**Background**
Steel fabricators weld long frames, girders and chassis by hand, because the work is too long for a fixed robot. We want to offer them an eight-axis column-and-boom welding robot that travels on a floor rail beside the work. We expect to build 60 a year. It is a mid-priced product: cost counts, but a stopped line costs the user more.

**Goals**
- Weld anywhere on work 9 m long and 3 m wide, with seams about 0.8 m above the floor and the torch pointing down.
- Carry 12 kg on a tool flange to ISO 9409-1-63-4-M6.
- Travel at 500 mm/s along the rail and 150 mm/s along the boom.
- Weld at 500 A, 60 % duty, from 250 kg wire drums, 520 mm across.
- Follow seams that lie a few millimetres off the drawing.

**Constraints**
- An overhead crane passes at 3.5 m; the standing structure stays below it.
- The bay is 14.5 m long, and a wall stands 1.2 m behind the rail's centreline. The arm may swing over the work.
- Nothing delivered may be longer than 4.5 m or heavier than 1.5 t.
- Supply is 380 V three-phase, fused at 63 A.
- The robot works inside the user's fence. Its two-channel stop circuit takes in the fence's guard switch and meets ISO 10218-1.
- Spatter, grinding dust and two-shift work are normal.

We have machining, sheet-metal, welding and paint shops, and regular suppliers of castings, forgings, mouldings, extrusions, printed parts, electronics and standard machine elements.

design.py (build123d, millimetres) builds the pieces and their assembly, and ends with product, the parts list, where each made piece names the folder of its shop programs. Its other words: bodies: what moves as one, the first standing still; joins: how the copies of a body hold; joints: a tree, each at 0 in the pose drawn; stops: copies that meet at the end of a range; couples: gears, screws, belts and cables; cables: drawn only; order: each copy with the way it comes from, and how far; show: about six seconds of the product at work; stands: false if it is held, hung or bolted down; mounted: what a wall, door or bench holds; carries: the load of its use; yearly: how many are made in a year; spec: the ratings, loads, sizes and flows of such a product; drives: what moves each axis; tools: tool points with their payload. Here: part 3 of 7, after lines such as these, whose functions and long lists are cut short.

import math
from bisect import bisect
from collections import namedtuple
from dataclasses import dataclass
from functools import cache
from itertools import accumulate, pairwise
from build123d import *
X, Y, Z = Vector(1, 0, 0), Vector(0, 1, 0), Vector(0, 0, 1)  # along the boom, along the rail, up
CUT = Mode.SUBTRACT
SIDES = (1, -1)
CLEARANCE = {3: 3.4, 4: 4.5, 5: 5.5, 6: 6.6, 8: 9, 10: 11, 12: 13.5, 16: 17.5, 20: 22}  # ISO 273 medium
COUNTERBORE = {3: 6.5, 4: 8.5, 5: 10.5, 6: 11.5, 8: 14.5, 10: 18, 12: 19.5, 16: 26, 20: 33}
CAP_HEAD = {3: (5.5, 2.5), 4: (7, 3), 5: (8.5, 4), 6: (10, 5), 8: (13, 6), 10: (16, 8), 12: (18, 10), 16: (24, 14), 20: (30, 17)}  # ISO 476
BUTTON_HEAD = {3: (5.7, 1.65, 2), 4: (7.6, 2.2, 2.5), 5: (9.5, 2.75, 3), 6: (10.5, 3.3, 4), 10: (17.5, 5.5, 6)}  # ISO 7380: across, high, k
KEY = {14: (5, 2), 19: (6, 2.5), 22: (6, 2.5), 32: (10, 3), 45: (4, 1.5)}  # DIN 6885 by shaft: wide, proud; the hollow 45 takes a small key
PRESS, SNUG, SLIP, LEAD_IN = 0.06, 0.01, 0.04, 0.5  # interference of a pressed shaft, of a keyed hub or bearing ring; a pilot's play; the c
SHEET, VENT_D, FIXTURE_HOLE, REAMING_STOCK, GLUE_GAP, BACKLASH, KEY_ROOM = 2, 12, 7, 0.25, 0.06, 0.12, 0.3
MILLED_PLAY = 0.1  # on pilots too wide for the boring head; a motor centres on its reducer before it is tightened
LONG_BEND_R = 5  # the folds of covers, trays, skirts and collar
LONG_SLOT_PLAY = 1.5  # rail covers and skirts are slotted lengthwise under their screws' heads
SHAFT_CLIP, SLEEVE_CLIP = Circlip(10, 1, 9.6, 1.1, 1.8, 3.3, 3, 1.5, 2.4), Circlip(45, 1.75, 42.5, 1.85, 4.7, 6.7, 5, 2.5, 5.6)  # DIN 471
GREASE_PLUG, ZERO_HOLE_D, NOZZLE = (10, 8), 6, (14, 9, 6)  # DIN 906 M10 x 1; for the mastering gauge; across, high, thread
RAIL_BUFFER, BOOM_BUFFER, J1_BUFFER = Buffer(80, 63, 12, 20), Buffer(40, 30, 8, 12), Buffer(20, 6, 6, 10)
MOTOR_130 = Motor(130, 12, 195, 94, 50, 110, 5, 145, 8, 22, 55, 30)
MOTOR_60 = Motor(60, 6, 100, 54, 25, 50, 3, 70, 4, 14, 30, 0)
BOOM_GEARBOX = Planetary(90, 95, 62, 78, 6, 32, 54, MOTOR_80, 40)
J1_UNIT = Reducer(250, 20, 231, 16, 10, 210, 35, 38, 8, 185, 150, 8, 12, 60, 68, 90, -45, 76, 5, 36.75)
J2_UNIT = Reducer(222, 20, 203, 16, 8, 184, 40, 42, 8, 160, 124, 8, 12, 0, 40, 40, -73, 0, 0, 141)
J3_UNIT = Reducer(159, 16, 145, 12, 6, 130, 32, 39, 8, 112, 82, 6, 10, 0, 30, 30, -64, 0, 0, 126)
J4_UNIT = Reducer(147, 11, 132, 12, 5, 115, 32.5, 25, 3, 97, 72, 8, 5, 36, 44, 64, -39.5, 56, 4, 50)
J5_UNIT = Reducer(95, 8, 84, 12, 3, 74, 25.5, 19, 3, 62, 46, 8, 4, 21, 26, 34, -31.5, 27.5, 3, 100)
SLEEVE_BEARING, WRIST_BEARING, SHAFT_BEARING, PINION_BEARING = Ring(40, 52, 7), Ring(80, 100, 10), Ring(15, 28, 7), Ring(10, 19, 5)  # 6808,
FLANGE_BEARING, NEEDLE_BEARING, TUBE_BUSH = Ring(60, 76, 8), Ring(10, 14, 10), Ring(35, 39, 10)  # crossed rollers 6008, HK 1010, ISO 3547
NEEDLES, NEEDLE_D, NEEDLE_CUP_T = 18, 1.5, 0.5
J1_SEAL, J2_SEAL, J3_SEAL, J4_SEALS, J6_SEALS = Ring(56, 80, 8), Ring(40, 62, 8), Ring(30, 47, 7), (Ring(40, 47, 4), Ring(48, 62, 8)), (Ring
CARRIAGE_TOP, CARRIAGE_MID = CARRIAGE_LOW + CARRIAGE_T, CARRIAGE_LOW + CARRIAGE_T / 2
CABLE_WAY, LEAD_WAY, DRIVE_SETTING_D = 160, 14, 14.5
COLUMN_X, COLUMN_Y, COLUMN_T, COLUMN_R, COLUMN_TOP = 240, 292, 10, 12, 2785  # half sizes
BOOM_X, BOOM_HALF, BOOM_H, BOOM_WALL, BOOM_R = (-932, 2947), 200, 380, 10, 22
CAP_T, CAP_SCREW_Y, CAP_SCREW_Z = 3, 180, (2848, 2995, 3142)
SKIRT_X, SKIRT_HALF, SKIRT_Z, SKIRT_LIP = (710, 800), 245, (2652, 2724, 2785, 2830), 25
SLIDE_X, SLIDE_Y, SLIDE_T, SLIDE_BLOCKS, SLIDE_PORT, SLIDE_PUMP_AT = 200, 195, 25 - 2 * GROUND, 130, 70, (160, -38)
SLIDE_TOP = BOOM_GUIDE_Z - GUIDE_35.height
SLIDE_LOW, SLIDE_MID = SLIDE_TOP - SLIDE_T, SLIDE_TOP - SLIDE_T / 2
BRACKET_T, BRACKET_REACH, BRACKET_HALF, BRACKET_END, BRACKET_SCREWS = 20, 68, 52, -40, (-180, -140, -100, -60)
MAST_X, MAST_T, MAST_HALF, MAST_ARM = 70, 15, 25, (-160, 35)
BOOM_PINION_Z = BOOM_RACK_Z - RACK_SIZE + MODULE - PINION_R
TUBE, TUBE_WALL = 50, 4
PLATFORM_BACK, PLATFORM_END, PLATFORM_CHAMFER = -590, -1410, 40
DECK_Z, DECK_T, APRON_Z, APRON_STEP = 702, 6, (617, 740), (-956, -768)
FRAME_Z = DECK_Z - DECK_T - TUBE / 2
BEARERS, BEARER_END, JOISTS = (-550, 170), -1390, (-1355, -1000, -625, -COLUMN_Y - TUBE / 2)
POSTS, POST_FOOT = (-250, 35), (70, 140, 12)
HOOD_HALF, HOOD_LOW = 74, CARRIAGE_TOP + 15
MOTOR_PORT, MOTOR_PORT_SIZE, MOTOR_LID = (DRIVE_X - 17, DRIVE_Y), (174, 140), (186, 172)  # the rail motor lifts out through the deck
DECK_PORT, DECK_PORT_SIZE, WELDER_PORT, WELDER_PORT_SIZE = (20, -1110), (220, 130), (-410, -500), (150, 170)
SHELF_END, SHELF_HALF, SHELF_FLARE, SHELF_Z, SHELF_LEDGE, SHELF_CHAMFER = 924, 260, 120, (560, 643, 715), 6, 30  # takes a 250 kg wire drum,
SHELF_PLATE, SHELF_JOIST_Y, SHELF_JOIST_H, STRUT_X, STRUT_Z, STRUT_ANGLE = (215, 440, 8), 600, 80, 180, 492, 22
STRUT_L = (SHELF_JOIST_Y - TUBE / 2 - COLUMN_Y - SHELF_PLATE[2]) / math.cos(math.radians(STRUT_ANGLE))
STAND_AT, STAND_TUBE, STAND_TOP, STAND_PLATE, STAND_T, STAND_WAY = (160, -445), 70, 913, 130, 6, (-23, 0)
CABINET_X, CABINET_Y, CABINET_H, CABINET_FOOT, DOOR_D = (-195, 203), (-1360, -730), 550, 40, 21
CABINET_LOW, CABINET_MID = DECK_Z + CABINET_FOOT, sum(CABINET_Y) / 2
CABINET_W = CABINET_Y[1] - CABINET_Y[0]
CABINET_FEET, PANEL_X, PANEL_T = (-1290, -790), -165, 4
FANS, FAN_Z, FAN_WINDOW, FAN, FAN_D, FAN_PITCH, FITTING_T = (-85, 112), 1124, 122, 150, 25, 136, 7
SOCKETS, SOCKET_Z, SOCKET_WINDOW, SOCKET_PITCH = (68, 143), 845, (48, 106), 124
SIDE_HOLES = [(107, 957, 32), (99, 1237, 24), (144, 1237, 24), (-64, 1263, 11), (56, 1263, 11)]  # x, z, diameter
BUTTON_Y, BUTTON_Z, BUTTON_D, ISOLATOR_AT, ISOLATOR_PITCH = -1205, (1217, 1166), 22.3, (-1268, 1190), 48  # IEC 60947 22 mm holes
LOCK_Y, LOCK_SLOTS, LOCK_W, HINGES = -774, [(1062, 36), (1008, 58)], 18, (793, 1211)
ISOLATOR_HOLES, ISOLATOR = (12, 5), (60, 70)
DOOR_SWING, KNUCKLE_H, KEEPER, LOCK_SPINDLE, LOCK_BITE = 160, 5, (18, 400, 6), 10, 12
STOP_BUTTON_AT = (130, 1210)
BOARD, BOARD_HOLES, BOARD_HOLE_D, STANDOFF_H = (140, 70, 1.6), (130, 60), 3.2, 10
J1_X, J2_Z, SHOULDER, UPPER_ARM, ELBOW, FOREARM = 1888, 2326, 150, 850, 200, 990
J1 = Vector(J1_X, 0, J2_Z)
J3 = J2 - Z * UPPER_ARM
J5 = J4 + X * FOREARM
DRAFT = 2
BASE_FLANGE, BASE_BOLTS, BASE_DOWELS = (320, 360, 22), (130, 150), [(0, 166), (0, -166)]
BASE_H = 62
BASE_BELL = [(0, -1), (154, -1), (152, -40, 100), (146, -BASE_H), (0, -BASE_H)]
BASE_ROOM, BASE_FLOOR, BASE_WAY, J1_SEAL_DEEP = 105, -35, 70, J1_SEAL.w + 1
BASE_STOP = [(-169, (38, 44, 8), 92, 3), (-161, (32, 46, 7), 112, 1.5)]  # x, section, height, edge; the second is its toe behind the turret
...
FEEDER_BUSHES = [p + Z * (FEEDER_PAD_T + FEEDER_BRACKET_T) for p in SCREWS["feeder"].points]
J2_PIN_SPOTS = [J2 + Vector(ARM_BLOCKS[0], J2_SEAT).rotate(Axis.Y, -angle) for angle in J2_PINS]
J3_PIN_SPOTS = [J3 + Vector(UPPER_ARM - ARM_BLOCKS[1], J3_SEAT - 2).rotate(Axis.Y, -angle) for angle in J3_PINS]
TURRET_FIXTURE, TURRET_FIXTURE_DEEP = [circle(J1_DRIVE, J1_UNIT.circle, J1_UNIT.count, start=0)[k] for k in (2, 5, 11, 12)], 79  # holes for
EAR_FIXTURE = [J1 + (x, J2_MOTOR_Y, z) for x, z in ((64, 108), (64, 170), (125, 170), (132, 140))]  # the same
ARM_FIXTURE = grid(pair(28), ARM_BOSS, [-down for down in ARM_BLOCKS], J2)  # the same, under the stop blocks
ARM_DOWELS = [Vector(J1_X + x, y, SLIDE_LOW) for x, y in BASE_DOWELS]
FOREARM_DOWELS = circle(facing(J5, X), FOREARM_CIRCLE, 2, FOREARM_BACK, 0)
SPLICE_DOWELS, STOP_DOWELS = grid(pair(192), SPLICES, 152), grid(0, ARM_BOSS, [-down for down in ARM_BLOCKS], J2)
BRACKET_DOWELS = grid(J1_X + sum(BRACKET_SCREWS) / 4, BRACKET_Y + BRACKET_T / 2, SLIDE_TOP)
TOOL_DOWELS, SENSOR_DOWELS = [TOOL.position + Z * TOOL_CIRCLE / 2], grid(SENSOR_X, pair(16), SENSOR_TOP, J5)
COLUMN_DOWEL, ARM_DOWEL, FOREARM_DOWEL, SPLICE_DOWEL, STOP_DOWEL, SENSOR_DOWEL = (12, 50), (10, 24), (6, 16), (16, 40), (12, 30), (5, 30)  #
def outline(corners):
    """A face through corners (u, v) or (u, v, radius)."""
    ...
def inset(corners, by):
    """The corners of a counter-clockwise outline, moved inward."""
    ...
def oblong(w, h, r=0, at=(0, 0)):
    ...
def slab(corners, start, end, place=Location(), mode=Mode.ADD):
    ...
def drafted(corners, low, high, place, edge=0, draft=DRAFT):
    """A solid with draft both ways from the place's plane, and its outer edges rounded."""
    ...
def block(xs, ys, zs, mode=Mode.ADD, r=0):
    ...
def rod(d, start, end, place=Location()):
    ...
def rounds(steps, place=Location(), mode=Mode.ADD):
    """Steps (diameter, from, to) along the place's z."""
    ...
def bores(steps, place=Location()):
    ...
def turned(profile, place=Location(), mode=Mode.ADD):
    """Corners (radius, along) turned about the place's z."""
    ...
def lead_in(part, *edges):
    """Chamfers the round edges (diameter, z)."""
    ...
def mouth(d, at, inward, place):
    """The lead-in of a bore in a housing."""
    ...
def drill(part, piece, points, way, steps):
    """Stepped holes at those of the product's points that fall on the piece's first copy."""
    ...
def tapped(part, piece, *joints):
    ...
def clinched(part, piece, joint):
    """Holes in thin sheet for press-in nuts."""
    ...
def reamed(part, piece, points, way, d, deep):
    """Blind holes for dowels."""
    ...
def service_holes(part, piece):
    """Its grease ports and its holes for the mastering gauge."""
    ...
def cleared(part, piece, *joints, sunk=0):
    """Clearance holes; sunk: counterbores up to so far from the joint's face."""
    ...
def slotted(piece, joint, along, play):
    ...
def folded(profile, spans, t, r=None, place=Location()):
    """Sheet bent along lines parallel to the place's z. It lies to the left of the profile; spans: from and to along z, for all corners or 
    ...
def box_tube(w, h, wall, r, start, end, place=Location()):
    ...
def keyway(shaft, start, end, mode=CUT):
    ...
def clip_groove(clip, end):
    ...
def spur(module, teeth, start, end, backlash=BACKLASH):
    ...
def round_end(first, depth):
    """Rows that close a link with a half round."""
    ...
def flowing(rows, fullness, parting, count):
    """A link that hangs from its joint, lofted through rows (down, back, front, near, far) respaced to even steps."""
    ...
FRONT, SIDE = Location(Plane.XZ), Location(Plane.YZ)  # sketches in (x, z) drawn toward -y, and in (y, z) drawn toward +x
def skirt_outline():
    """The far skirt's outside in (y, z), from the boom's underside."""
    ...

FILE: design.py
@cache
def make_far_skirt():
    starts = [SKIRT_X[0]] * 3 + [SKIRT_X[1] - 30, SKIRT_X[1]]
    with BuildPart() as skirt:
        folded([(SKIRT_HALF - SKIRT_LIP, SKIRT_Z[0] - COLUMN_TOP), *skirt_outline()], [(x - BOOM_X[1], 0) for x in starts], SHEET, LONG_BEND_R, SIDE)
        slotted("Far skirt", "far skirt", X, LONG_SLOT_PLAY)
    return skirt.part


def make_near_skirt():
    with BuildPart() as skirt:
        add(make_far_skirt())
        mirror(about=Plane.XZ, mode=Mode.REPLACE)
    return skirt.part


def make_skirt_closure():
    with BuildPart() as closure:
        slab(skirt_outline() + [(-y, z) for y, z in skirt_outline()[::-1]], 0, CAP_T)
    return closure.part


def make_slide_plate():
    with BuildPart() as plate:
        block(pair(SLIDE_X), pair(SLIDE_Y), (0, SLIDE_T), r=3)
        Hole(SLIDE_PORT / 2)
        cleared(plate, "Slide plate", "boom block", "boom bracket", sunk=SLIDE_T)
        cleared(plate, "Slide plate", "mast")
        tapped(plate, "Slide plate", "arm base", "slide pump")
        drill(plate, "Slide plate", [BOOM_NOZZLE], Z, [(NOZZLE[2], 0, -SLIDE_T)])
        drill(plate, "Slide plate", ARM_DOWELS + BRACKET_DOWELS, Z, [(ARM_DOWEL[0], *pair(SLIDE_T))])
    return plate.part


def drive_bracket_outline(seat, stock=0):
    end, head = SLIDE_X + BRACKET_REACH + BRACKET_END, BRACKET_HALF
    return [(-head, -head, 15), (head, -head, 15), (head, seat + 4, 3), (BRACKET_REACH, seat + 4, 3), (BRACKET_REACH, seat - stock), (end, seat - stock), (end, head, 8), (-head, head, 15)]


def make_drive_bracket():
    """About the gearbox's face. Its tail stands on the slide, dowelled and screwed in the line of the rack's force; shims under it set the backlash."""
    with BuildPart() as bracket:
        slab(drive_bracket_outline(SLIDE_TOP - BOOM_PINION_Z), 0, -BRACKET_T, FRONT)
        bores([(BOOM_GEARBOX.pilot, 0, BRACKET_T)], ALONG_Y)
        cleared(bracket, "Drive bracket", "boom gearbox", sunk=BRACKET_T)
        tapped(bracket, "Drive bracket", "boom bracket")
        drill(bracket, "Drive bracket", BRACKET_DOWELS, Z, [(ARM_DOWEL[0], 0, 14)])
    return bracket.part


def make_chain_mast():
    """Stands on the slide, through the boom's slot, and carries the chain's moving end."""
    top, (reach, deep) = BOOM_ANCHORS[1].Z - SLIDE_TOP, MAST_ARM
    with BuildPart() as mast:
        slab([(-MAST_HALF, 0), (MAST_HALF, 0), (MAST_HALF, top, 20), (reach, top, 3), (reach, top - deep, 3), (-MAST_HALF, top - deep, 15)], 0, MAST_T)
        tapped(mast, "Chain mast", "mast")
        cleared(mast, "Chain mast", "mast anchor")
    return mast.part


# ---- Platform, shelf, stand and cabinet


def frame_tube(start, end, place):
    box_tube(TUBE, TUBE, TUBE_WALL, 2 * TUBE_WALL, start, end, place)


def make_bearer():
    with BuildPart() as tube:
        frame_tube(0, -COLUMN_Y - BEARER_END, ALONG_Y)
    return tube.part


def make_joist():
    with BuildPart() as tube:
        frame_tube(0, BEARERS[1] - BEARERS[0] - TUBE, SIDE)
        cleared(tube, "Joist", "platform", sunk=TUBE)  # the heads pass the first wall; the holes also vent the welded tube
    return tube.part


def make_post():
    with BuildPart() as tube:
        frame_tube(0, FRAME_Z - TUBE / 2 - CARRIAGE_TOP - POST_FOOT[2], Location())
    return tube.part


def make_post_foot():
    with BuildPart() as foot:
        slab(oblong(*POST_FOOT[:2], 6), 0, POST_FOOT[2])
        Hole(VENT_D / 2)
        cleared(foot, "Post foot", "post")
    return foot.part


def platform_outline(less=0):
    front, end, c = COLUMN_X - less, PLATFORM_END + less, PLATFORM_CHAMFER - 0.4 * less
    return [(PLATFORM_BACK + less, end), (front - c, end), (front, end + c), (front, -COLUMN_Y)]


def make_deck():
    with BuildPart() as deck:
        slab([(*corner, 3) for corner in platform_outline(SHEET) + [(PLATFORM_BACK + SHEET, -COLUMN_Y)]], 0, DECK_T)
        slab(oblong(*DECK_PORT_SIZE, 15, DECK_PORT), 0, DECK_T, mode=CUT)
        slab(oblong(*WELDER_PORT_SIZE, 15, WELDER_PORT), 0, DECK_T, mode=CUT)
        bores([(LEAD_WAY, 0, DECK_T)], Pos(*STAND_AT) * Pos(*STAND_WAY))
        slab(oblong(*MOTOR_PORT_SIZE, 10, MOTOR_PORT), 0, DECK_T, mode=CUT)
        tapped(deck, "Deck", "stand", "welder", "cabinet", "motor lid")
    return deck.part


def make_motor_lid():
    with BuildPart() as lid:
        slab(oblong(*MOTOR_LID, 8), 0, SHEET)
        cleared(lid, "Motor lid", "motor lid")
    return lid.part


def make_front_apron():
    high, step = APRON_Z[1] - APRON_Z[0], DECK_Z - APRON_Z[0]
    with BuildPart() as apron:
        folded(platform_outline(), (0, high), SHEET)
        slab([(APRON_STEP[0], high), (APRON_STEP[1], step), (0, step), (0, high)], 0, COLUMN_X, SIDE, CUT)
    return apron.part


def make_rear_apron():
    with BuildPart() as apron:
        folded([(-COLUMN_X - 2, SHEET - COLUMN_Y), (PLATFORM_BACK, SHEET - COLUMN_Y), (PLATFORM_BACK, PLATFORM_END + SHEET)], (0, APRON_Z[1] - APRON_Z[0]), SHEET)
    return apron.part


def make_motor_hood():
    with BuildPart() as hood:
        folded([(-HOOD_HALF, -HOOD_HALF / 2), (-HOOD_HALF, -HOOD_HALF), (HOOD_HALF, -HOOD_HALF), (HOOD_HALF, HOOD_HALF)], (0, DECK_Z - DECK_T - HOOD_LOW), SHEET)
    return hood.part


def shelf_side(more, corner):
    """From the column to the far edge."""
    half, end = SHELF_HALF + more, SHELF_END - COLUMN_Y + more
    return [(COLUMN_X + more, 0), (half, SHELF_FLARE), *([(half, end - corner), (half - corner, end)] if corner else [(half, end)])]


def make_shelf():
    side = shelf_side(SHELF_LEDGE, SHELF_CHAMFER)
    with BuildPart() as shelf:
        slab(side + [(-x, y) for x, y in side[::-1]], 0, DECK_T)
    return shelf.part


def make_shelf_rim():
    """One half, from the column to the middle of the far edge."""
    with BuildPart() as rim:
        side = shelf_side(SHELF_LEDGE, SHELF_CHAMFER)
        folded(side + [(0, side[-1][1])], pair((SHELF_Z[2] - SHELF_Z[1] - DECK_T) / 2), SHEET)
    return rim.part

def make_shelf_apron():
    with BuildPart() as apron:
        side = shelf_side(0, 0)
        folded(side + [(0, side[-1][1])], pair((SHELF_Z[1] - SHELF_Z[0]) / 2), SHEET)
    return apron.part


def make_shelf_plate():
    with BuildPart() as plate:
        block(pair(SHELF_PLATE[0]), (0, SHELF_Z[1] - SHELF_PLATE[1]), (0, SHELF_PLATE[2]))
        with Locations(*grid(pair(STRUT_X), STRUT_Z - SHELF_PLATE[1], 0)):
            Hole(VENT_D / 2)
        cleared(plate, "Shelf plate", "shelf")
    return plate.part


def make_shelf_joist():
    with BuildPart() as tube:
        box_tube(TUBE, SHELF_JOIST_H, TUBE_WALL, 2 * TUBE_WALL, *pair(SHELF_PLATE[0]), SIDE)
    return tube.part


def make_shelf_strut():
    lean = TUBE / 2 * math.tan(math.radians(STRUT_ANGLE))
    with BuildPart() as strut:
        frame_tube(-TUBE, STRUT_L + TUBE, SIDE)
        slab([(-lean, -TUBE / 2), (STRUT_L - lean, -TUBE / 2), (STRUT_L + lean, TUBE / 2), (lean, TUBE / 2)], *pair(TUBE), FRONT, Mode.INTERSECT)
    return strut.part


def make_stand_post():
    with BuildPart() as tube:
        box_tube(STAND_TUBE, STAND_TUBE, TUBE_WALL, 2 * TUBE_WALL, 0, STAND_TOP - DECK_Z - 2 * STAND_T)
    return tube.part


def make_stand_plate():
    with BuildPart() as plate:
        slab(oblong(STAND_PLATE, STAND_PLATE, 5), 0, STAND_T)
        bores([(LEAD_WAY, 0, STAND_T)], Pos(*STAND_WAY))
        cleared(plate, "Stand plate", "stand")
    return plate.part


def make_cabinet_shell():
    half = CABINET_W / 2
    with BuildPart() as shell:
        folded([(half, 0), (half, CABINET_H), (-half, CABINET_H), (-half, 0)], CABINET_X, SHEET, place=SIDE)
        for x in FANS:
            slab(oblong(FAN_WINDOW, FAN_WINDOW, 2, (x, FAN_Z - CABINET_LOW)), 0, half, FRONT, CUT)
        for x in SOCKETS:
            slab(oblong(*SOCKET_WINDOW, 2, (x, SOCKET_Z - CABINET_LOW)), 0, half, FRONT, CUT)
        for x, z, d in SIDE_HOLES:
            bores([(d, 0, half)], FRONT * Pos(x, z - CABINET_LOW))
        bores([(BUTTON_D, 0, -half)], FRONT * Pos(STOP_BUTTON_AT[0], STOP_BUTTON_AT[1] - CABINET_LOW))
        cleared(shell, "Cabinet shell", "fan", "socket")
        clinched(shell, "Cabinet shell", "hinge")
    return shell.part


def make_cabinet_floor():
    with BuildPart() as floor:
        block(CABINET_X, pair(CABINET_W / 2 - SHEET), (0, SHEET))
        slab(oblong(*DECK_PORT_SIZE, 15, (DECK_PORT[0], DECK_PORT[1] - CABINET_MID)), 0, SHEET, mode=CUT)
        drill(floor, "Cabinet floor", [p + Z * CABINET_FOOT for p in SCREWS["cabinet"].points], Z, [(COUNTERBORE[6], 0, SHEET)])
    return floor.part


def make_cabinet_foot():
    with BuildPart() as tube:
        box_tube(CABINET_FOOT, CABINET_FOOT, TUBE_WALL, 2 * TUBE_WALL, CABINET_X[0] + 10, CABINET_X[1] - 10, SIDE)
        cleared(tube, "Cabinet foot", "cabinet", sunk=CABINET_FOOT)
    return tube.part


def cabinet_lid():
    half = CABINET_W / 2
    folded([(-DOOR_D, -half), (0, -half), (0, half), (-DOOR_D, half)], (0, CABINET_H), SHEET)


def make_cabinet_back():
    with BuildPart() as back:
        cabinet_lid()
    return back.part


def make_cabinet_door():
    holes = [(BUTTON_Y, z, BUTTON_D) for z in BUTTON_Z] + [(*ISOLATOR_AT, ISOLATOR_HOLES[0])]
    holes += [(y, z, ISOLATOR_HOLES[1]) for y in pair(ISOLATOR_PITCH / 2, ISOLATOR_AT[0]) for z in pair(ISOLATOR_PITCH / 2, ISOLATOR_AT[1])]
    with BuildPart() as door:
        cabinet_lid()
        for y, z, d in holes:
            bores([(d, 0, -SHEET)], SIDE * Pos(y - CABINET_MID, z - CABINET_LOW))
        for z, long in LOCK_SLOTS:
            slab(oblong(LOCK_W, long, LOCK_W / 2, (LOCK_Y - CABINET_MID, z - CABINET_LOW)), 0, -SHEET, SIDE, CUT)
        clinched(door, "Cabinet door", "door")
        cleared(door, "Cabinet door", "plan pocket")
    return door.part


def make_lid_strip():
    """Closes the top and the bottom of the door and of the back."""
    with BuildPart() as strip:
        half = CABINET_W / 2 - SHEET
        slab([(-DOOR_D, -half), (-SHEET, -half, SHEET + 0.5), (-SHEET, half, SHEET + 0.5), (-DOOR_D, half)], 0, SHEET)
    return strip.part


def make_keeper():
    """The lock's tongue turns in behind it."""
    with BuildPart() as keeper:
        slab(oblong(*KEEPER[:2]), -KEEPER[2], 0)
    return keeper.part


def make_mounting_panel():
    with BuildPart() as panel:
        slab(oblong(CABINET_W - 2 * SHEET, CABINET_H - 30), -PANEL_T, 0)
        tapped(panel, "Mounting panel", "modules", "earth bar")
        drill(panel, "Mounting panel", STANDOFFS, X, [(3, 0, -PANEL_T)])
    return panel.part


def make_brake_board():
    with BuildPart() as board:
        slab(oblong(*BOARD[:2]), 0, BOARD[2])
        with GridLocations(*BOARD_HOLES, 2, 2):
            Hole(BOARD_HOLE_D / 2)
    return board.part


# ---- Arm: the skins of the castings


def arm_base_skin():
    with BuildPart() as skin:
        add(drafted(oblong(*BASE_FLANGE[:2], 30), -BASE_FLANGE[2], 0, Location(), 4))
        turned(BASE_BELL)
        for x, size, high, edge in BASE_STOP:
            add(drafted(oblong(*size, (x, 0)), -high, 0, Location(), edge))
    return skin.part


def turret_skin():
    sweep, pin = Location(Plane(ORIGIN, x_dir=(-1, 0, 1), z_dir=(-1, 0, -1))), J2_PIN_SPOTS[1] - J1
    with BuildPart() as ear:
        add(drafted(EAR, -J2_SEAT, EAR_DEEP, FRONT))
        slab(EAR_SWEEP, *pair(400), sweep, CUT)
        add(drafted(EAR_RECESS, -EAR_DEEP - J2_MOTOR_Y, 0, FRONT * Pos(0, 0, EAR_DEEP), 4), mode=CUT)
        add(drafted(EAR_POCKET, 0, EAR_POCKET_DEEP, FRONT * Pos(0, 0, -J2_SEAT), 5), mode=CUT)
    with BuildPart() as pad:
        slab(J1_PAD, J1_MOTOR_Z, J1_PAD_TOP + 3)
        add(drafted(oblong(400, 100, 10, (0, J1_PAD_TOP - 48)), *pair(80), FRONT), mode=Mode.INTERSECT)
    with BuildPart() as skin:
        turned(TURRET_DRUM, Rot(0, 0, 180))
        add(ear.part)
        add(pad.part)
        add(drafted(TURRET_RIB, *pair(TURRET_RIB_HALF), FRONT, 1))
        add(drafted(oblong(*PIN_BOSS, (pin.X + 12, pin.Z)), -J2_SEAT, 12, FRONT))
        add(drafted(oblong(76, 30, 8, (0, J1_TUBE[2] + 11)), *pair(37), FRONT, 3))  # round the cable tube's seat
        add(drafted(oblong(34, 34, 16, J1_PORT[::2]), 0, J1_PORT[1], FRONT, 2))
        add(drafted(oblong(34, 34, 16, J1_LEVEL_PORT[::2]), -J1_LEVEL_PORT[1], 0, FRONT, 2))
        add(drafted(oblong(24, 24, 4, (J2_PORT[0], J2_PORT[1] + 12)), -18, 28, FRONT))
        for corners, deep in TURRET_LUGS:
            add(drafted(corners, -deep, deep, FRONT, 2))
    return skin.part


def cast_boss(x, z, r, parting, end):
    """A round boss along y, drafted from the parting."""
    turned([(0, parting), (r + abs(end - parting) * math.tan(math.radians(DRAFT)), parting), (r, end), (0, end)], facing((x, 0, z), Y))


def zero_lug(at):
    """On the near side, each side of J4."""
    long, high, out = ZERO_LUG
    add(drafted(oblong(long, high, 4, (at.X, at.Z)), 0, 16, FRONT * Pos(0, 0, out - 16), 1))


def upper_arm_skin():
    rows = [(down, -half, half, near, far) for down, half, near, far in ARM_ROWS]
    rows = round_end(rows[0], rows[0][2]) + rows[1:-1] + round_end(rows[-1], -rows[-1][2])[::-1]
    with BuildPart() as skin:
        add(flowing(rows, 6, ARM_PARTING, 46))
        for down, _, r, _, back in ARM_HUBS:
            turned([(0, ARM_BOSS), (r - 2, ARM_BOSS), (r, ARM_PARTING + 1), (r - 2, back), (0, back)], facing(-Z * down, Y))
        for down in ARM_BLOCKS:
            add(drafted(oblong(ARM_BLOCK[0] + 8, ARM_BLOCK[1] + 6, 10, (0, -down)), 0, 20, FRONT * Pos(0, 0, -ARM_BOSS - 20)))
        for down, y in ARM_CLAMPS:
            add(drafted(oblong(2 * CLAMP_HALF + 6, 26, 8, (0, -down)), ARM_PARTING - y, 0, FRONT * Pos(0, 0, -ARM_PARTING)))
    return skin.part


def upper_arm_room(past=1):
    """The cored hollow, open at both hubs."""
    with BuildPart() as room:
        add(flowing([(down, -half, half, near, far) for down, half, near, far in ARM_ROOM_ROWS], 4, ARM_PARTING, 24))
        for down, _, _, d, back in ARM_HUBS:
            turned([(0, ARM_FLOOR + 3), (d / 2 - 3, ARM_FLOOR + 3), (d / 2 - 3, back + 1), (d / 2 - 3 - past / 10, back + 1 + past), (0, back + 1 + past)], facing(-Z * down, Y))
    return room.part


def elbow_drum():
    """Round the J4 reducer, with the case of its pinion."""
    below = Pos(0, 0, -ELBOW)
    with BuildPart() as drum:
        add(drafted(GEAR_CASE, 0, -GEAR_CASE_Y, below * FRONT, 8))
        split(bisect_by=Plane.YZ.offset(J4_BACK))
        turned(ELBOW_DRUM, below * facing(ORIGIN, X, -Z))
    return drum.part


def elbow_skin():
    (front, low), (middle, long, high, out) = (p - J3 for p in J3_PIN_SPOTS), ELBOW_PANEL
    with BuildPart() as skin:
        add(elbow_drum())
        turned(ELBOW_BARREL, facing(ORIGIN, Y, Z))
        add(flowing(NECK_ROWS, 4, 0, 16))
        add(drafted(FEEDER_LUG, -J3_SEAT + 2, -J3_CAP_Y - 2, FRONT))
        add(drafted(oblong(*PIN_BOSS, (front.X - 12, front.Z)), -J3_SEAT + 2, 8, FRONT))
        add(drafted(oblong(*PIN_BOSS, (low.X + 8, low.Z + 3)), -J3_SEAT + 2, 8, FRONT))
        add(drafted(oblong(long, high, 8, (middle, -ELBOW)), 0, out, FRONT, 1))
        for z in row(high, 11, -ELBOW):  # ribs
            add(drafted(oblong(long - 12, 4, 1.5, (middle, z)), 0, 3, FRONT * Pos(0, 0, out - 1)))
        zero_lug(ZERO_HOLES["Elbow"][1][0] - J3)
        cast_boss(*ELBOW_PLUG, 16, 0, J3_CAP_Y - 3)
        for x in ELBOW_PADS:
            add(drafted(oblong(22, 26, 5, (x, -ELBOW - 73)), *pair(46), FRONT, 2))
    return skin.part


def elbow_room():
    """The cored hollow of the neck, the drum and the gear case, with its way to the J3 motor."""
    with BuildPart() as room:
        add(flowing(NECK_ROOM_ROWS, 3, 0, 10))
        rounds([J4_ROOM], Pos(0, 0, -ELBOW) * ALONG_X)
        add(drafted(oblong(*GEAR_CASE_ROOM, (J4_ROOM[1] + GEAR_CASE_ROOM[0] / 2, -ELBOW)), 0, -GEAR_CASE_Y - GEAR_CASE_WALL, FRONT, 3, draft=1))
        rounds([(J3_WAY[0], 45, 112)], facing(Y * J3_WAY[1], Vector(0.5, 0, -0.866), Y))
    return room.part


def forearm_skin():
    with BuildPart() as skin:
        turned(FOREARM_TUBE, facing(ORIGIN, X, Z))
        for side in SIDES:
            block((FORK[0][0] - 20, 0), sorted((side * (FORK_HALF - 1), side * 100)), pair(100), CUT)
        add(drafted(inset(FORK, -2.4), *pair(FORK_HALF), FRONT))
        turned([(0, -FORK_HALF), (HUB_R, -FORK_HALF), (HUB_R + 2.4, 0), (HUB_R, FORK_HALF), (0, FORK_HALF)], facing(ORIGIN, Y, -X))
        for x, z, long, half in FOREARM_PADS:
            add(drafted(oblong(long, 16, 3, (x, z)), *pair(half), FRONT, 1))
        zero_lug(ZERO_HOLES["Forearm"][0][0] - J5)
    return skin.part


def fork_gap(reach=110):
    """The room between the prongs, less the far prong's boss."""
    with BuildPart() as gap:
        slab([(FORK_ROOT, -FORK_GAP, 30), (reach, -FORK_GAP), (reach, FORK_GAP), (FORK_ROOT, FORK_GAP, 30)], *pair(reach))
        turned([(0, HUB_IN), (HUB_R - 2, HUB_IN, 3), (HUB_R - 0.5, FORK_GAP), (0, FORK_GAP)], ALONG_Y, CUT)
    return gap.part


def belt_cover_room():
    h, wall = BELT_COVER_H, BELT_COVER_WALL
    with BuildPart() as room:
        add(drafted(inset(FORK, wall), 0, h - wall, FRONT, 6))
        turned([(0, 0), (HUB_R - 8, 0), (HUB_R - 9, BELT_LID_H - wall, 3), (0, BELT_LID_H - wall)], FRONT * Rot(0, 0, 180))
        for x, z in BELT_COVER_SCREWS:
            turned([(0, 0), (6, 0), (7.5, h), (0, h)], FRONT * Pos(x, z), CUT)
    return room.part


def belt_cover_skin():
    """The near cover as cast, from its joint face toward -y."""
    with BuildPart() as skin:
        add(drafted(FORK, 0, BELT_COVER_H, FRONT, 10))
        turned([(0, 0), (HUB_R - 1, 0), (HUB_R - 2, BELT_LID_H, 5), (0, BELT_LID_H)], FRONT * Rot(0, 0, 180))
    return skin.part


def motor_cap_skin():
    (foot, crown), long, rim = MOTOR_CAP_R, MOTOR_CAP_L, SCREWS["motor cap"].grip
    with BuildPart() as skin:
        turned([(0, 0), (MOTOR_CAP_RIM, 0), (MOTOR_CAP_RIM - 0.2, rim), (foot, rim, 1), (crown, long, 9), (crown - 16, long), (crown - 17, long - 1), (0, long - 1)])
        add([rod(6, 0, long, Rot(0, 0, 22.5 + turn) * facing((foot + 2.2, 0, rim + 8), Vector(crown - foot - 0.5, 0, long))) for turn in range(0, 360, 45)], mode=CUT)  # flutes
    return skin.part


def motor_cap_room(past=1):
    foot, crown, deep = MOTOR_CAP_R[0] - MOTOR_CAP_WALL, MOTOR_CAP_R[1] - MOTOR_CAP_WALL, MOTOR_CAP_L - MOTOR_CAP_WALL - 1
    with BuildPart() as room:
        turned([(0, -past), (foot - past / 30, -past), (foot, 0), (crown, deep, 6), (0, deep)])
    return room.part


# ---- Arm: castings as machined


def make_arm_base():
    seat = spot(J1_DRIVE, z=J1_UNIT.out_z).Z - SLIDE_LOW
    with BuildPart() as base:
        add(arm_base_skin())
        bores([(2 * BASE_ROOM, 0, BASE_FLOOR), (BASE_WAY, BASE_FLOOR, seat), (J1_UNIT.out_d + MILLED_PLAY, seat, -BASE_H)])
        mouth(J1_UNIT.out_d, -BASE_H, 1, Location())
        bores([(J1_SEAL.d, seat, seat + J1_SEAL_DEEP)])
        mouth(J1_SEAL.d, seat, 1, Location())
        cleared(base, "Arm base", "J1 output")
        cleared(base, "Arm base", "arm base", sunk=BASE_FLANGE[2])
        drill(base, "Arm base", ARM_DOWELS, Z, [(ARM_DOWEL[0], 0, -BASE_FLANGE[2])])
        service_holes(base, "Arm base")
    return base.part


def make_turret():
    j2, motor = facing(X * SHOULDER, Y), Pos(-J1_OFFSET, 0, 0)
    with BuildPart() as turret:
        add(turret_skin())
        bores(J1_BORES)
        bores(J1_MOTOR_BORES, motor)
        bores(J2_BORES + J2_MOTOR_BORES, j2)
        mouth(J1_UNIT.body, J1_SEAT, -1, Location())
        mouth(J2_UNIT.body, J2_SEAT, -1, j2)
        tapped(turret, "Turret", "J1 case", "J1 motor", "J2 case", "J2 motor", "harness box")
        drill(turret, "Turret", TURRET_FIXTURE, Z, [(FIXTURE_HOLE, 0, -TURRET_FIXTURE_DEEP)])
        drill(turret, "Turret", EAR_FIXTURE, Y, [(FIXTURE_HOLE, 0, J2_SEAT - J2_MOTOR_Y)])
        reamed(turret, "Turret", J2_PIN_SPOTS, Y, STOP_PIN[0] + GLUE_GAP / 2, STOP_PIN_DEEP)
        bores([(J1_BUFFER.stud, *pair(TURRET_RIB_HALF))], FRONT * Pos(*J1_BUFFER_AT))
        service_holes(turret, "Turret")
    return turret.part


def make_upper_arm():
    with BuildPart() as arm:
        add(upper_arm_skin())
        add(upper_arm_room(), mode=CUT)
        for down, unit, _, d, back in ARM_HUBS:
            bores([(unit.out_d + MILLED_PLAY, ARM_BOSS, ARM_FACE), (d, ARM_FLOOR, back)], facing(-Z * down, Y))
            mouth(unit.out_d, ARM_BOSS, 1, facing(-Z * down, Y))
        drill(arm, "Upper arm", ARM_FIXTURE, Y, [(FIXTURE_HOLE, 0, ARM_BACK - ARM_BOSS)])
        cleared(arm, "Upper arm", "J2 output", "J3 output")
        tapped(arm, "Upper arm", "stop block", "shoulder lid", "elbow lid", "clamp")
        reamed(arm, "Upper arm", STOP_DOWELS, -Y, STOP_DOWEL[0], STOP_DOWEL[1] / 2)
        service_holes(arm, "Upper arm")
    return arm.part


def make_elbow():
    j4 = facing(-Z * ELBOW, X)
    with BuildPart() as elbow:
        add(elbow_skin())
        add(elbow_room(), mode=CUT)
        bores(J3_BORES + J3_MOTOR_BORES, ALONG_Y)
        bores(J4_BORES + J4_GEAR_BORES, j4)
        bores(J4_PINION_BORES, j4 * Pos(-J4_OFFSET, 0))
        mouth(J3_UNIT.body, J3_SEAT, -1, ALONG_Y)
        mouth(J4_UNIT.body, J4_SEAT, -1, j4)
        for x, z, d in (ELBOW_ENTRY, ELBOW_EXIT):
            bores([(d, 15, 85)], facing((x, 0, z), Y))
        tapped(elbow, "Elbow", "J3 case", "J3 motor", "motor cap", "J4 case", "gear cover", "feeder bracket", "elbow plug")  # that plug shuts a hole through which J3's leads are hooked up the neck
        reamed(elbow, "Elbow", J3_PIN_SPOTS, Y, STOP_PIN[0] + GLUE_GAP / 2, STOP_PIN_DEEP)
        service_holes(elbow, "Elbow")
    return elbow.part


def bolt_pockets():
    """For each of the forearm's screws, a place at its head whose z points out of the nearest side."""
    spots = [p - J5 + X * FOREARM_FLANGE_T for p in SCREWS["forearm"].points]
    return [facing(p, Y * math.copysign(1, p.Y) if abs(p.Y) > abs(p.Z) else Z * math.copysign(1, p.Z)) for p in spots]


def make_forearm():
    long, wide, deep = BOLT_POCKET
    with BuildPart() as forearm:
        add(forearm_skin())
        turned(FOREARM_ROOM, facing(ORIGIN, X, -Z), CUT)
        add(fork_gap(), mode=CUT)
        slab(oblong(*MOTOR_WINDOW, 8, (WINDOW_X, WRIST_MOTOR_Z)), *pair(FORK_HALF), FRONT, CUT)
        bores(J5_BORES + WRIST_BEARING_BORES, ALONG_Y)
        mouth(WRIST_BEARING.d, -FORK_HALF, 1, ALONG_Y)
        for place in bolt_pockets():
            slab(oblong(long, wide, 3, (long / 2, 0)), -deep, 40, place, CUT)
        cleared(forearm, "Forearm", "forearm")
        tapped(forearm, "Forearm", "J5 plate", "J6 plate", "J5 case", "near belt cover", "far belt cover")
        drill(forearm, "Forearm", FOREARM_DOWELS, X, [(FOREARM_DOWEL[0], 0, 10)])
        service_holes(forearm, "Forearm")
    return forearm.part


@cache
def make_near_belt_cover():
    with BuildPart() as cover:
        add(belt_cover_skin())
        add(belt_cover_room(), mode=CUT)
        cleared(cover, "Near belt cover", "near belt cover", sunk=BELT_COVER_H)
    return cover.part


def make_far_belt_cover():
    with BuildPart() as cover:
        add(make_near_belt_cover())
        mirror(about=Plane.XZ, mode=Mode.REPLACE)
    return cover.part


def make_motor_cap():
    with BuildPart() as cap:
        add(motor_cap_skin())
        add(motor_cap_room(), mode=CUT)
        cleared(cap, "Motor cap", "motor cap")
    return cap.part


# ---- Arm: turned, milled and sheet pieces, each along z


def make_j1_wheel():
    wide = J1_WHEEL_Z[1] - J1_WHEEL_Z[0]
    with BuildPart() as wheel:
        spur(SPUR_MODULE, J1_TEETH[1], 0, wide)
        bores([(J1_UNIT.bore, 0, wide), (J1_UNIT.in_d, SCREWS["J1 input"].grip, wide)])
        lead_in(wheel, (J1_UNIT.in_d, wide))
        cleared(wheel, "J1 wheel", "J1 input")
    return wheel.part


def keyed_bore(pinion, wide, motor):
    Hole((motor.shaft - SNUG) / 2)
    lead_in(pinion, (motor.shaft, 0), (motor.shaft, wide))
    keyway(motor.shaft, 0, wide)


def make_j1_pinion():
    wide, (hub_d, hub_l), s = J1_PINION_Z[1] - J1_PINION_Z[0], J1_PINION_HUB, SCREWS["J1 pinion"]
    with BuildPart() as pinion:
        spur(SPUR_MODULE, J1_TEETH[0], hub_l, wide)
        rounds([(hub_d, 0, hub_l)])
        keyed_bore(pinion, wide, MOTOR_130)
        bores([(s.d, 0, hub_d)], facing(Z * hub_l / 2, -X))
    return pinion.part


def make_j4_pinion():
    wide = J4_GEAR_X[1] - J4_GEAR_X[0]
    with BuildPart() as pinion:
        spur(SPUR_MODULE, J4_TEETH[0], 0, wide)
        keyed_bore(pinion, wide, MOTOR_60)
    return pinion.part


def make_j4_wheel():
    wide = J4_GEAR_X[1] - J4_GEAR_X[0]
    with BuildPart() as wheel:
        spur(SPUR_MODULE, J4_TEETH[1], 0, wide)
        Hole(J4_WHEEL_BORE / 2)
        lead_in(wheel, (J4_WHEEL_BORE, 0), (J4_WHEEL_BORE, wide))
        keyway(J4_WHEEL_BORE, 0, wide)
    return wheel.part


def j4_sleeve_blank():
    """Along z from J4; its rim centres it on the reducer's input."""
    end, seat, (rear, front) = J4_SEAT + J4_UNIT.in_z, SLEEVE_BEARING_X + SLEEVE_BEARING.w, J4_SEALS
    with BuildPart() as blank:
        rounds([(rear.bore, J4_SEAL_X + 0.5, SLEEVE_BEARING_X), (SLEEVE_BEARING.bore + SNUG, SLEEVE_BEARING_X, seat), (J4_WHEEL_BORE - 2 * SNUG, seat, J4_GEAR_X[1]), (front.bore, J4_GEAR_X[1], end)])
        rounds([(J4_UNIT.in_d + 5, end - SCREWS["J4 input"].grip, end + 3)])
        bores([(J4_UNIT.in_d, end, end + 3), (J4_UNIT.bore, 0, end)])
        lead_in(blank, (rear.bore, J4_SEAL_X + 0.5), (J4_WHEEL_BORE, seat), (front.bore, J4_GEAR_X[1]), (J4_UNIT.in_d, end + 3))
    return blank.part


def j4_key_seat():
    """The floor of the sleeve's keyway."""
    wide, proud = KEY[J4_WHEEL_BORE]
    return facing((J4_WHEEL_BORE / 2 + proud - wide, 0, sum(J4_GEAR_X) / 2), X, Z) * outline(oblong(J4_KEY_L, wide, wide / 2))


def make_j4_sleeve():
    """The wheel slides on over a key and a circlip keeps it, so that wheel and reducer come out again."""
    with BuildPart() as sleeve:
        add(j4_sleeve_blank())
        clip_groove(SLEEVE_CLIP, J4_GEAR_X[0])
        extrude(j4_key_seat(), amount=KEY[J4_WHEEL_BORE][0], dir=X, mode=CUT)
        cleared(sleeve, "J4 sleeve", "J4 input")
    return sleeve.part


def cable_tube(d, wall, start, end):
    """Keeps the cables off a spinning bore."""
    with BuildPart() as tube:
        rounds([(d, 0, end - start)])
        Hole(d / 2 - wall)
    return tube.part


def make_j1_cable_tube():
    """Ground outside: the J1 seal runs on its upper end."""
    d, _, start, end = J1_TUBE
    with BuildPart() as tube:
        add(cable_tube(*J1_TUBE))
        lead_in(tube, (d, end - start))
    return tube.part


def make_j4_cable_tube():
    return cable_tube(*J4_TUBE)


def arm_lid(piece, joint, pocket):
    with BuildPart() as lid:
        rounds([(pocket + 24, 0, SHEET)])
        cleared(lid, piece, joint)
    return lid.part


def make_shoulder_lid():
    return arm_lid("Shoulder lid", "shoulder lid", ARM_HUBS[0][3])


def make_elbow_lid():
    return arm_lid("Elbow lid", "elbow lid", ARM_HUBS[1][3])

def make_stop_block():
    with BuildPart() as stop:
        slab(oblong(*ARM_BLOCK[:2], 8), 0, ARM_BLOCK[2])
        Hole(STOP_DOWEL[0] / 2)  # its dowel takes the blow
        cleared(stop, "Stop block", "stop block", sunk=ARM_BLOCK[2])
    return stop.part


def make_gear_cover():
    """Closes the J4 gears and carries their motor and the sleeve's bearing and seal; z = 0 lies on the elbow."""
    hub_d, hub_t = GEAR_COVER_HUB
    seat = SLEEVE_BEARING_X - J4_BACK
    with BuildPart() as cover:
        with BuildSketch() as shape:
            Circle(GEAR_COVER_R)
            with Locations((GEAR_CASE_Y / 2, 0)):
                RectangleRounded(-GEAR_CASE_Y, GEAR_COVER_W, 10)
            fillet([v for v in shape.vertices() if abs(math.hypot(v.X, v.Y) - GEAR_COVER_R) < 0.01 and v.X < 0], 12)
        extrude(amount=-GEAR_COVER_T)
        rounds([(hub_d, -hub_t, 0)])
        bores([(SLEEVE_BEARING_SEAT, seat, 0), (J4_SEALS[0].d, J4_SEAL_X - J4_BACK, 0), (J4_TUBE[0] + GLUE_GAP, J4_TUBE[2] - J4_BACK, 0), (J4_TUBE[0] - 2 * J4_TUBE[1], -hub_t, 0)])
        bores([(MOTOR_60.pilot, -GEAR_COVER_T, 0)], Pos(-J4_OFFSET, 0))
        mouth(SLEEVE_BEARING_SEAT, 0, -1, Location())
        cleared(cover, "Gear cover", "gear cover")
        tapped(cover, "Gear cover", "J4 motor")
        service_holes(cover, "Gear cover")
    return cover.part


def make_j4_flange():
    with BuildPart() as flange:
        rounds([(2 * J4_FLANGE_R, 0, J4_FLANGE_T), (J4_UNIT.out_d + 9, -2, 0)])
        bores([(J4_UNIT.out_d, -2, 0), (TUBE_BUSH.bore + 2, 0, J4_FLANGE_T), (TUBE_BUSH.d, J4_FLANGE_T - TUBE_BUSH.w, J4_FLANGE_T)])
        lead_in(flange, (J4_UNIT.out_d, -2), (2 * J4_FLANGE_R, 0), (2 * J4_FLANGE_R, J4_FLANGE_T), (TUBE_BUSH.d, J4_FLANGE_T))
        cleared(flange, "J4 flange", "J4 output", sunk=J4_FLANGE_T)
        tapped(flange, "J4 flange", "forearm")
        drill(flange, "J4 flange", FOREARM_DOWELS, X, [(FOREARM_DOWEL[0], 0, -J4_FLANGE_T)])
    return flange.part


def make_feeder_bracket():
    """About J3: a curved leg on the elbow's lug, and a foot on the feeder's pad."""
    y, low = FEEDER_LUG_Y - FEEDER_BRACKET_T, FEEDER_Z[1] + FEEDER_PAD_T
    with BuildPart() as bracket:
        folded([(y, FEEDER_LEG_TOP), (y, low), (FEEDER_FOOT_Y, low)], (FEEDER_X[0] + 10, -16), FEEDER_BRACKET_T, place=SIDE)
        slab(FEEDER_LEG_CURVE, -y, -FEEDER_LUG_Y, FRONT, CUT)
        slab([(-70, -16, 6), (0, -16), (0, FEEDER_Y[1]), (-70, FEEDER_Y[1])], low, low + FEEDER_BRACKET_T, mode=CUT)
        cleared(bracket, "Feeder bracket", "feeder bracket")
        drill(bracket, "Feeder bracket", FEEDER_BUSHES, Z, [(FEEDER_BUSH_HOLE, 0, -FEEDER_BRACKET_T)])
    return bracket.part


def make_feeder_pad():
    """About J3: it lies between feeder and bracket, and stands out round the bracket's foot."""
    lap, low = FEEDER_PAD_LAP, FEEDER_Z[1]
    with BuildPart() as pad:
        block((FEEDER_X[0] + lap, FEEDER_X[1]), (FEEDER_LUG_Y - FEEDER_BRACKET_T - lap, FEEDER_FOOT_Y + lap), (low, low + FEEDER_PAD_T), r=lap)
        drill(pad, "Feeder pad", SCREWS["feeder"].points, Z, [(FEEDER_BUSH_HOLE, 0, FEEDER_PAD_T)])
    return pad.part


def make_motor_plate():
    """Slots along the forearm tension the belt."""
    with BuildPart() as plate:
        slab(oblong(*MOTOR_PLATE[:2], 10), 0, MOTOR_PLATE[2])
        with Locations((WRIST_MOTORS[0] - WINDOW_X, 0)):
            Hole(MOTOR_60.pilot / 2 + 0.15)
        tapped(plate, "Motor plate", "J5 motor")
        slotted("Motor plate", "J5 plate", X, 4)
    return plate.part


def pulley_radius(teeth):
    return teeth * BELT_PITCH / math.tau - 0.38


def pulley_teeth(teeth):
    rounds([(2 * pulley_radius(teeth), 0, PULLEY_W)])
    add([rod(GROOVE_D, 0, PULLEY_W, place) for place in PolarLocations(pulley_radius(teeth) - GROOVE_SINK, teeth).local_locations], mode=CUT)


def make_j5_pulley():
    with BuildPart() as pulley:
        pulley_teeth(J5_BELT.teeth)
        bores([(J5_UNIT.in_d, 0, PULLEY_W - SCREWS["J5 input"].grip), (J5_UNIT.bore, 0, PULLEY_W)])
        lead_in(pulley, (J5_UNIT.in_d, 0))
        cleared(pulley, "J5 pulley", "J5 input")
    return pulley.part


def make_wrist_body():
    """About the wrist centre. The torch cable sweeps through the slot between its cheeks; the near cheek holds the bevel gears."""
    tail, far = WRIST_TAIL, J5_FACE + 2
    with BuildPart() as wrist:
        slab([(-tail, -tail, tail), (tail, -tail), (tail, tail), (-tail, tail, tail)], -far, -TRUNNION_FACE, FRONT)
        rounds([(2 * WRIST_R, tail, WRIST_FRONT)], ALONG_X)
        bores([(2 * HUB_R + 3, far, WRIST_R), (J5_UNIT.out_d, J5_FACE, far), (J5_UNIT.shaft + 4, 0, J5_FACE), *BEVEL_ROOM], ALONG_Y)
        block((-tail, WRIST_SLOT_END), pair(WRIST_SLOT / 2), pair(WRIST_R), CUT)
        bores(J6_BORES, ALONG_X)
        bores(SIDE_SHAFT_BORES, facing(Y * SIDE_SHAFT_Y, X))
        mouth(FLANGE_BEARING.d, WRIST_FRONT, -1, ALONG_X)
        mouth(BEVEL_ROOM[0][0], TRUNNION_FACE, 1, ALONG_Y)
        drill(wrist, "Wrist body", SCREWS["bearing keeper"].points, X, [(COUNTERBORE[4], 0, WRIST_R)])
        cleared(wrist, "Wrist body", "J5 output")
        tapped(wrist, "Wrist body", "trunnion", "wrist nose", "bearing keeper")
        service_holes(wrist, "Wrist body")
    return wrist.part


def make_wrist_nose():
    """Along z from the wrist centre: clamps the flange's bearing, to which its seat's depth is matched, and holds its seal."""
    seal, seat = J6_SEALS[1], J6_WHEEL_X[1] + FLANGE_BEARING.w - NOSE_NIP
    with BuildPart() as nose:
        rounds([(2 * WRIST_R, WRIST_FRONT, NOSE_END)])
        bores([(FLANGE_BEARING.d, WRIST_FRONT, seat), (FLANGE_BEARING.d - 5, seat, NOSE_END), (seal.d, NOSE_END - seal.w, NOSE_END)])
        lead_in(nose, (FLANGE_BEARING.d, WRIST_FRONT), (seal.d, NOSE_END), (2 * WRIST_R, NOSE_END))
        cleared(nose, "Wrist nose", "wrist nose")
        service_holes(nose, "Wrist nose")
    return nose.part


def make_trunnion():
    """From the wrist centre toward the near prong: runs in its bearing, shuts the bevel gears' room and holds the cross shaft."""
    face, out, (inner, outer), (room, hollow) = -TRUNNION_FACE, -TRUNNION_OUT, (-y for y in SHAFT_BEARINGS_Y), (step[0] for step in BEVEL_ROOM)
    end = outer + SHAFT_BEARING.w
    with BuildPart() as trunnion:
        rounds([(room - SLIP, face - 3, face), (WRIST_BEARING.bore - 1, face, -WRIST_BEARING_Y - 1), (WRIST_BEARING.bore + SNUG, -WRIST_BEARING_Y - 1, out)])
        rounds([(WRIST_BEARING.bore + 5, WRIST_BEARING.w - WRIST_BEARING_Y, out), (TRUNNION_NOSE, out, end)])
        bores([(hollow, face - 3, -TRUNNION_HOLLOW), (SHAFT_BEARING.d + 4, face, inner - 2), (SHAFT_BEARING.d, face, inner + SHAFT_BEARING.w), (SHAFT_BEARING.d - 4, face, end), (SHAFT_BEARING.d, outer, end)])
        lead_in(trunnion, (room, face - 3), (SHAFT_BEARING.d, end), (SHAFT_BEARING.d, inner - 2))
        cleared(trunnion, "Trunnion", "trunnion")
    return trunnion.part


def make_cross_shaft():
    toe, back, inner, seat, end = BEVEL_PINION.toe - SIDE_SHAFT_Y, BEVEL_PINION.back - SIDE_SHAFT_Y, -SHAFT_BEARINGS_Y[0], SHAFT_BEARING.w - SHAFT_BEARINGS_Y[1], J6_BELT.y + PULLEY_W
    with BuildPart() as shaft:
        rounds([(BEVEL_BORE, toe, back), (SHAFT_BEARING.bore + 3, back, inner), (SHAFT_BEARING.bore + SNUG, inner, seat), (MOTOR_60.shaft, seat, end)])
        lead_in(shaft, (BEVEL_BORE, toe), (MOTOR_60.shaft, end))
    return shaft.part


def side_shaft_blank():
    """Along z from the wrist centre, up to its pinion."""
    shoulder = PINION_BEARINGS_X[1] + PINION_BEARING.w
    with BuildPart() as blank:
        rounds([(PINION_BEARING.bore, BEVEL_WHEEL.toe, shoulder), (PINION_BEARING.bore + 1.5, shoulder, J6_PINION_X[0])])
        lead_in(blank, (PINION_BEARING.bore, BEVEL_WHEEL.toe))
    return blank.part


def make_side_shaft():
    with BuildPart() as shaft:
        add(side_shaft_blank())
        spur(J6_MODULE, J6_TEETH[0], *J6_PINION_X, J6_BACKLASH)
        clip_groove(SHAFT_CLIP, PINION_BEARINGS_X[0])
    return shaft.part


def make_j6_wheel():
    """Along z from the wrist centre. It clamps the bearing's inner ring on the flange; its tail runs in a seal and is belled for the torch cable."""
    (back, front), way, tail = J6_WHEEL_X, WRIST_WAY / 2, J6_SEALS[0].bore / 2
    with BuildPart() as wheel:
        spur(J6_MODULE, J6_TEETH[1], back, front, J6_BACKLASH)
        bores([(WRIST_WAY, back, front)])
        turned([(way, J6_WHEEL_TAIL, 1.5), (tail, J6_WHEEL_TAIL), (tail, back, 0.6), (tail + 2, back), (tail + 2, front), (tail, front, LEAD_IN), (tail, front + 2), (way, front + 2)])
        lead_in(wheel, (2 * tail, J6_WHEEL_TAIL), (2 * tail, front + 2))
        cleared(wheel, "J6 wheel", "J6 wheel")
    return wheel.part


def make_tool_flange():
    """Along z from the wrist centre."""
    start, back, neck = J6_WHEEL_X[1], J6_WHEEL_X[1] + CLAMP_GAP, TOOL_X - TOOL_FLANGE_T
    with BuildPart() as flange:
        rounds([(FLANGE_BEARING.bore + SNUG, start, neck), (J6_SEALS[1].bore, start + FLANGE_BEARING.w, neck), (2 * TOOL_FLANGE_R, neck, TOOL_X)])
        bores([(WRIST_WAY, start, TOOL_X), (J6_SEALS[0].bore + 2 * SNUG, start, start + 2.5)])
        tapped(flange, "Tool flange", "torch", "J6 wheel")
        split(bisect_by=Plane.XY.offset(back))
        lead_in(flange, (FLANGE_BEARING.bore, back), (J6_SEALS[0].bore, back), (J6_SEALS[1].bore, start + FLANGE_BEARING.w), (WRIST_WAY, TOOL_X), (2 * TOOL_FLANGE_R, TOOL_X))
        reamed(flange, "Tool flange", TOOL_DOWELS, X, TOOL_DOWEL[0], TOOL_DOWEL_DEEP)
        service_holes(flange, "Tool flange")
    return flange.part


def make_sensor_bracket():
    low, top = SENSOR_BRACKET_Z
    with BuildPart() as bracket:
        folded([(0, top), (0, low), (SENSOR_X + SENSOR_BLOCK[0] / 2 - TOOL_X, low)], [pair(SENSOR_BRACKET_HALF)] * 2 + [pair(SENSOR_BLOCK[1] / 2)], SENSOR_BRACKET_T, SENSOR_BRACKET_R, FRONT)
        bores([(WRIST_WAY + 0.4, 0, SENSOR_BRACKET_T)], ALONG_X)
        cleared(bracket, "Sensor bracket", "torch")
        drill(bracket, "Sensor bracket", [p + Z * (low - SENSOR_TOP) for p in SCREWS["sensor"].points], Z, [(CLEARANCE[6], 0, SENSOR_BRACKET_T)])
        drill(bracket, "Sensor bracket", [p + Z * (low - SENSOR_TOP) for p in SENSOR_DOWELS], Z, [(SENSOR_DOWEL[0], 0, SENSOR_BRACKET_T)])
        drill(bracket, "Sensor bracket", TOOL_DOWELS, X, [(TOOL_DOWEL[0], 0, SENSOR_BRACKET_T)])
    return bracket.part


def make_sensor_block():
    with BuildPart() as spacer:
        slab(oblong(*SENSOR_BLOCK), 0, SENSOR_BRACKET_Z[0] - SENSOR_TOP)
        cleared(spacer, "Sensor block", "sensor")
        drill(spacer, "Sensor block", SENSOR_DOWELS, Z, [(SENSOR_DOWEL[0], 0, SENSOR_DOWEL[1])])
    return spacer.part


# ---- Bought units, each along z unless it says otherwise


def make_screw(head, d, length):
    with BuildPart() as screw:
        if head == "Cap":
            (across, key), high = CAP_HEAD[d], d
            rounds([(across, 0, high)])
        elif head == "Set":
            high, key = 0, d / 2
        else:
            across, high, key = BUTTON_HEAD[d]
            turned([(0, 0), (across / 2, 0), (across / 2, high, 0.85 * high), (0, high)])
        rounds([(d, -length, 0)])
        with BuildSketch(Plane.XY.offset(high)):
            RegularPolygon(key / 2, 6, major_radius=False)
        extrude(amount=-0.55 * (high or key), mode=CUT)
    return screw.part


def make_dowel(d, length):
    with BuildPart() as pin:
        rounds([(d, 0, length)])
        lead_in(pin, (d, 0), (d, length))
    return pin.part


def make_diamond_pin(p):
    """From the face that it is pressed into. Its head bears on two lands along x, and so takes up 0.1 of the holes' distance along y."""
    r = p.d / 2
    with BuildPart() as pin:
        rounds([(p.d + p.tight, -p.shank, 0), (p.d - p.play, 0, p.head)])
        lead_in(pin, (p.d, -p.shank), (p.d, p.head))
        for side in SIDES:
            slab([(x, side * y) for x, y in ((-r, p.land / 2), (0, 0.7 * r), (r, p.land / 2), (r, r), (-r, r))], 0, p.head, mode=CUT)
    return pin.part


def make_sleeve(bore, d, length):
    with BuildPart() as sleeve:
        rounds([(d, 0, length)])
        Hole(bore / 2)
    return sleeve.part


def make_circlip(clip):
    """As it sits in its groove, with its gap toward -y."""
    inner, across = clip.groove / 2, (clip.gap + clip.lug_w) / 2
    with BuildPart() as ring:
        with BuildSketch() as flat:
            with Locations((0, 0.2 * clip.wide)):
                Circle(inner + 0.8 * clip.wide)
            with Locations(*grid(pair(across), -0.6 * inner, 0)):
                Rectangle(clip.lug_w, inner + clip.lug, align=(Align.CENTER, Align.MAX))
            Circle(inner + clip.lug, mode=Mode.INTERSECT)
            Circle(inner, mode=CUT)
            Rectangle(clip.gap, inner + 2 * clip.lug, align=(Align.CENTER, Align.MAX), mode=CUT)
            fillet(flat.vertices(), 0.15 * clip.wide)
            with Locations(*grid(pair(across), -math.sqrt((inner + clip.lug - clip.hole) ** 2 - across ** 2), 0)):
                Circle(clip.hole / 2, mode=CUT)
        extrude(amount=clip.t)
    return ring.part


def make_needle_cup():
    bore, d, w = NEEDLE_BEARING
    with BuildPart() as cup:
        Cylinder(d / 2, w)
        fillet(cup.edges().filter_by(GeomType.CIRCLE), 0.8 * NEEDLE_CUP_T)
        Cylinder(d / 2 - NEEDLE_CUP_T, w - 2 * NEEDLE_CUP_T, mode=CUT)
        Cylinder(bore / 2 + 0.2 * NEEDLE_D, w, mode=CUT)
    return cup.part


def make_needle_cage():
    middle, room = (NEEDLE_BEARING.bore + NEEDLE_D) / 2, NEEDLE_BEARING.w - 2 * NEEDLE_CUP_T
    with BuildPart() as cage:
        Cylinder(middle + 0.25 * NEEDLE_D, room - 0.2)
        Cylinder(middle - 0.2 * NEEDLE_D, room, mode=CUT)
        with PolarLocations(middle, NEEDLES):
            Cylinder(NEEDLE_D / 2 - 0.01, room - 0.4 * NEEDLE_D - 0.6)
    return cage.part


def make_key():
    with BuildPart() as key:
        extrude(j4_key_seat(), amount=KEY[J4_WHEEL_BORE][0], dir=X)
    return key.part
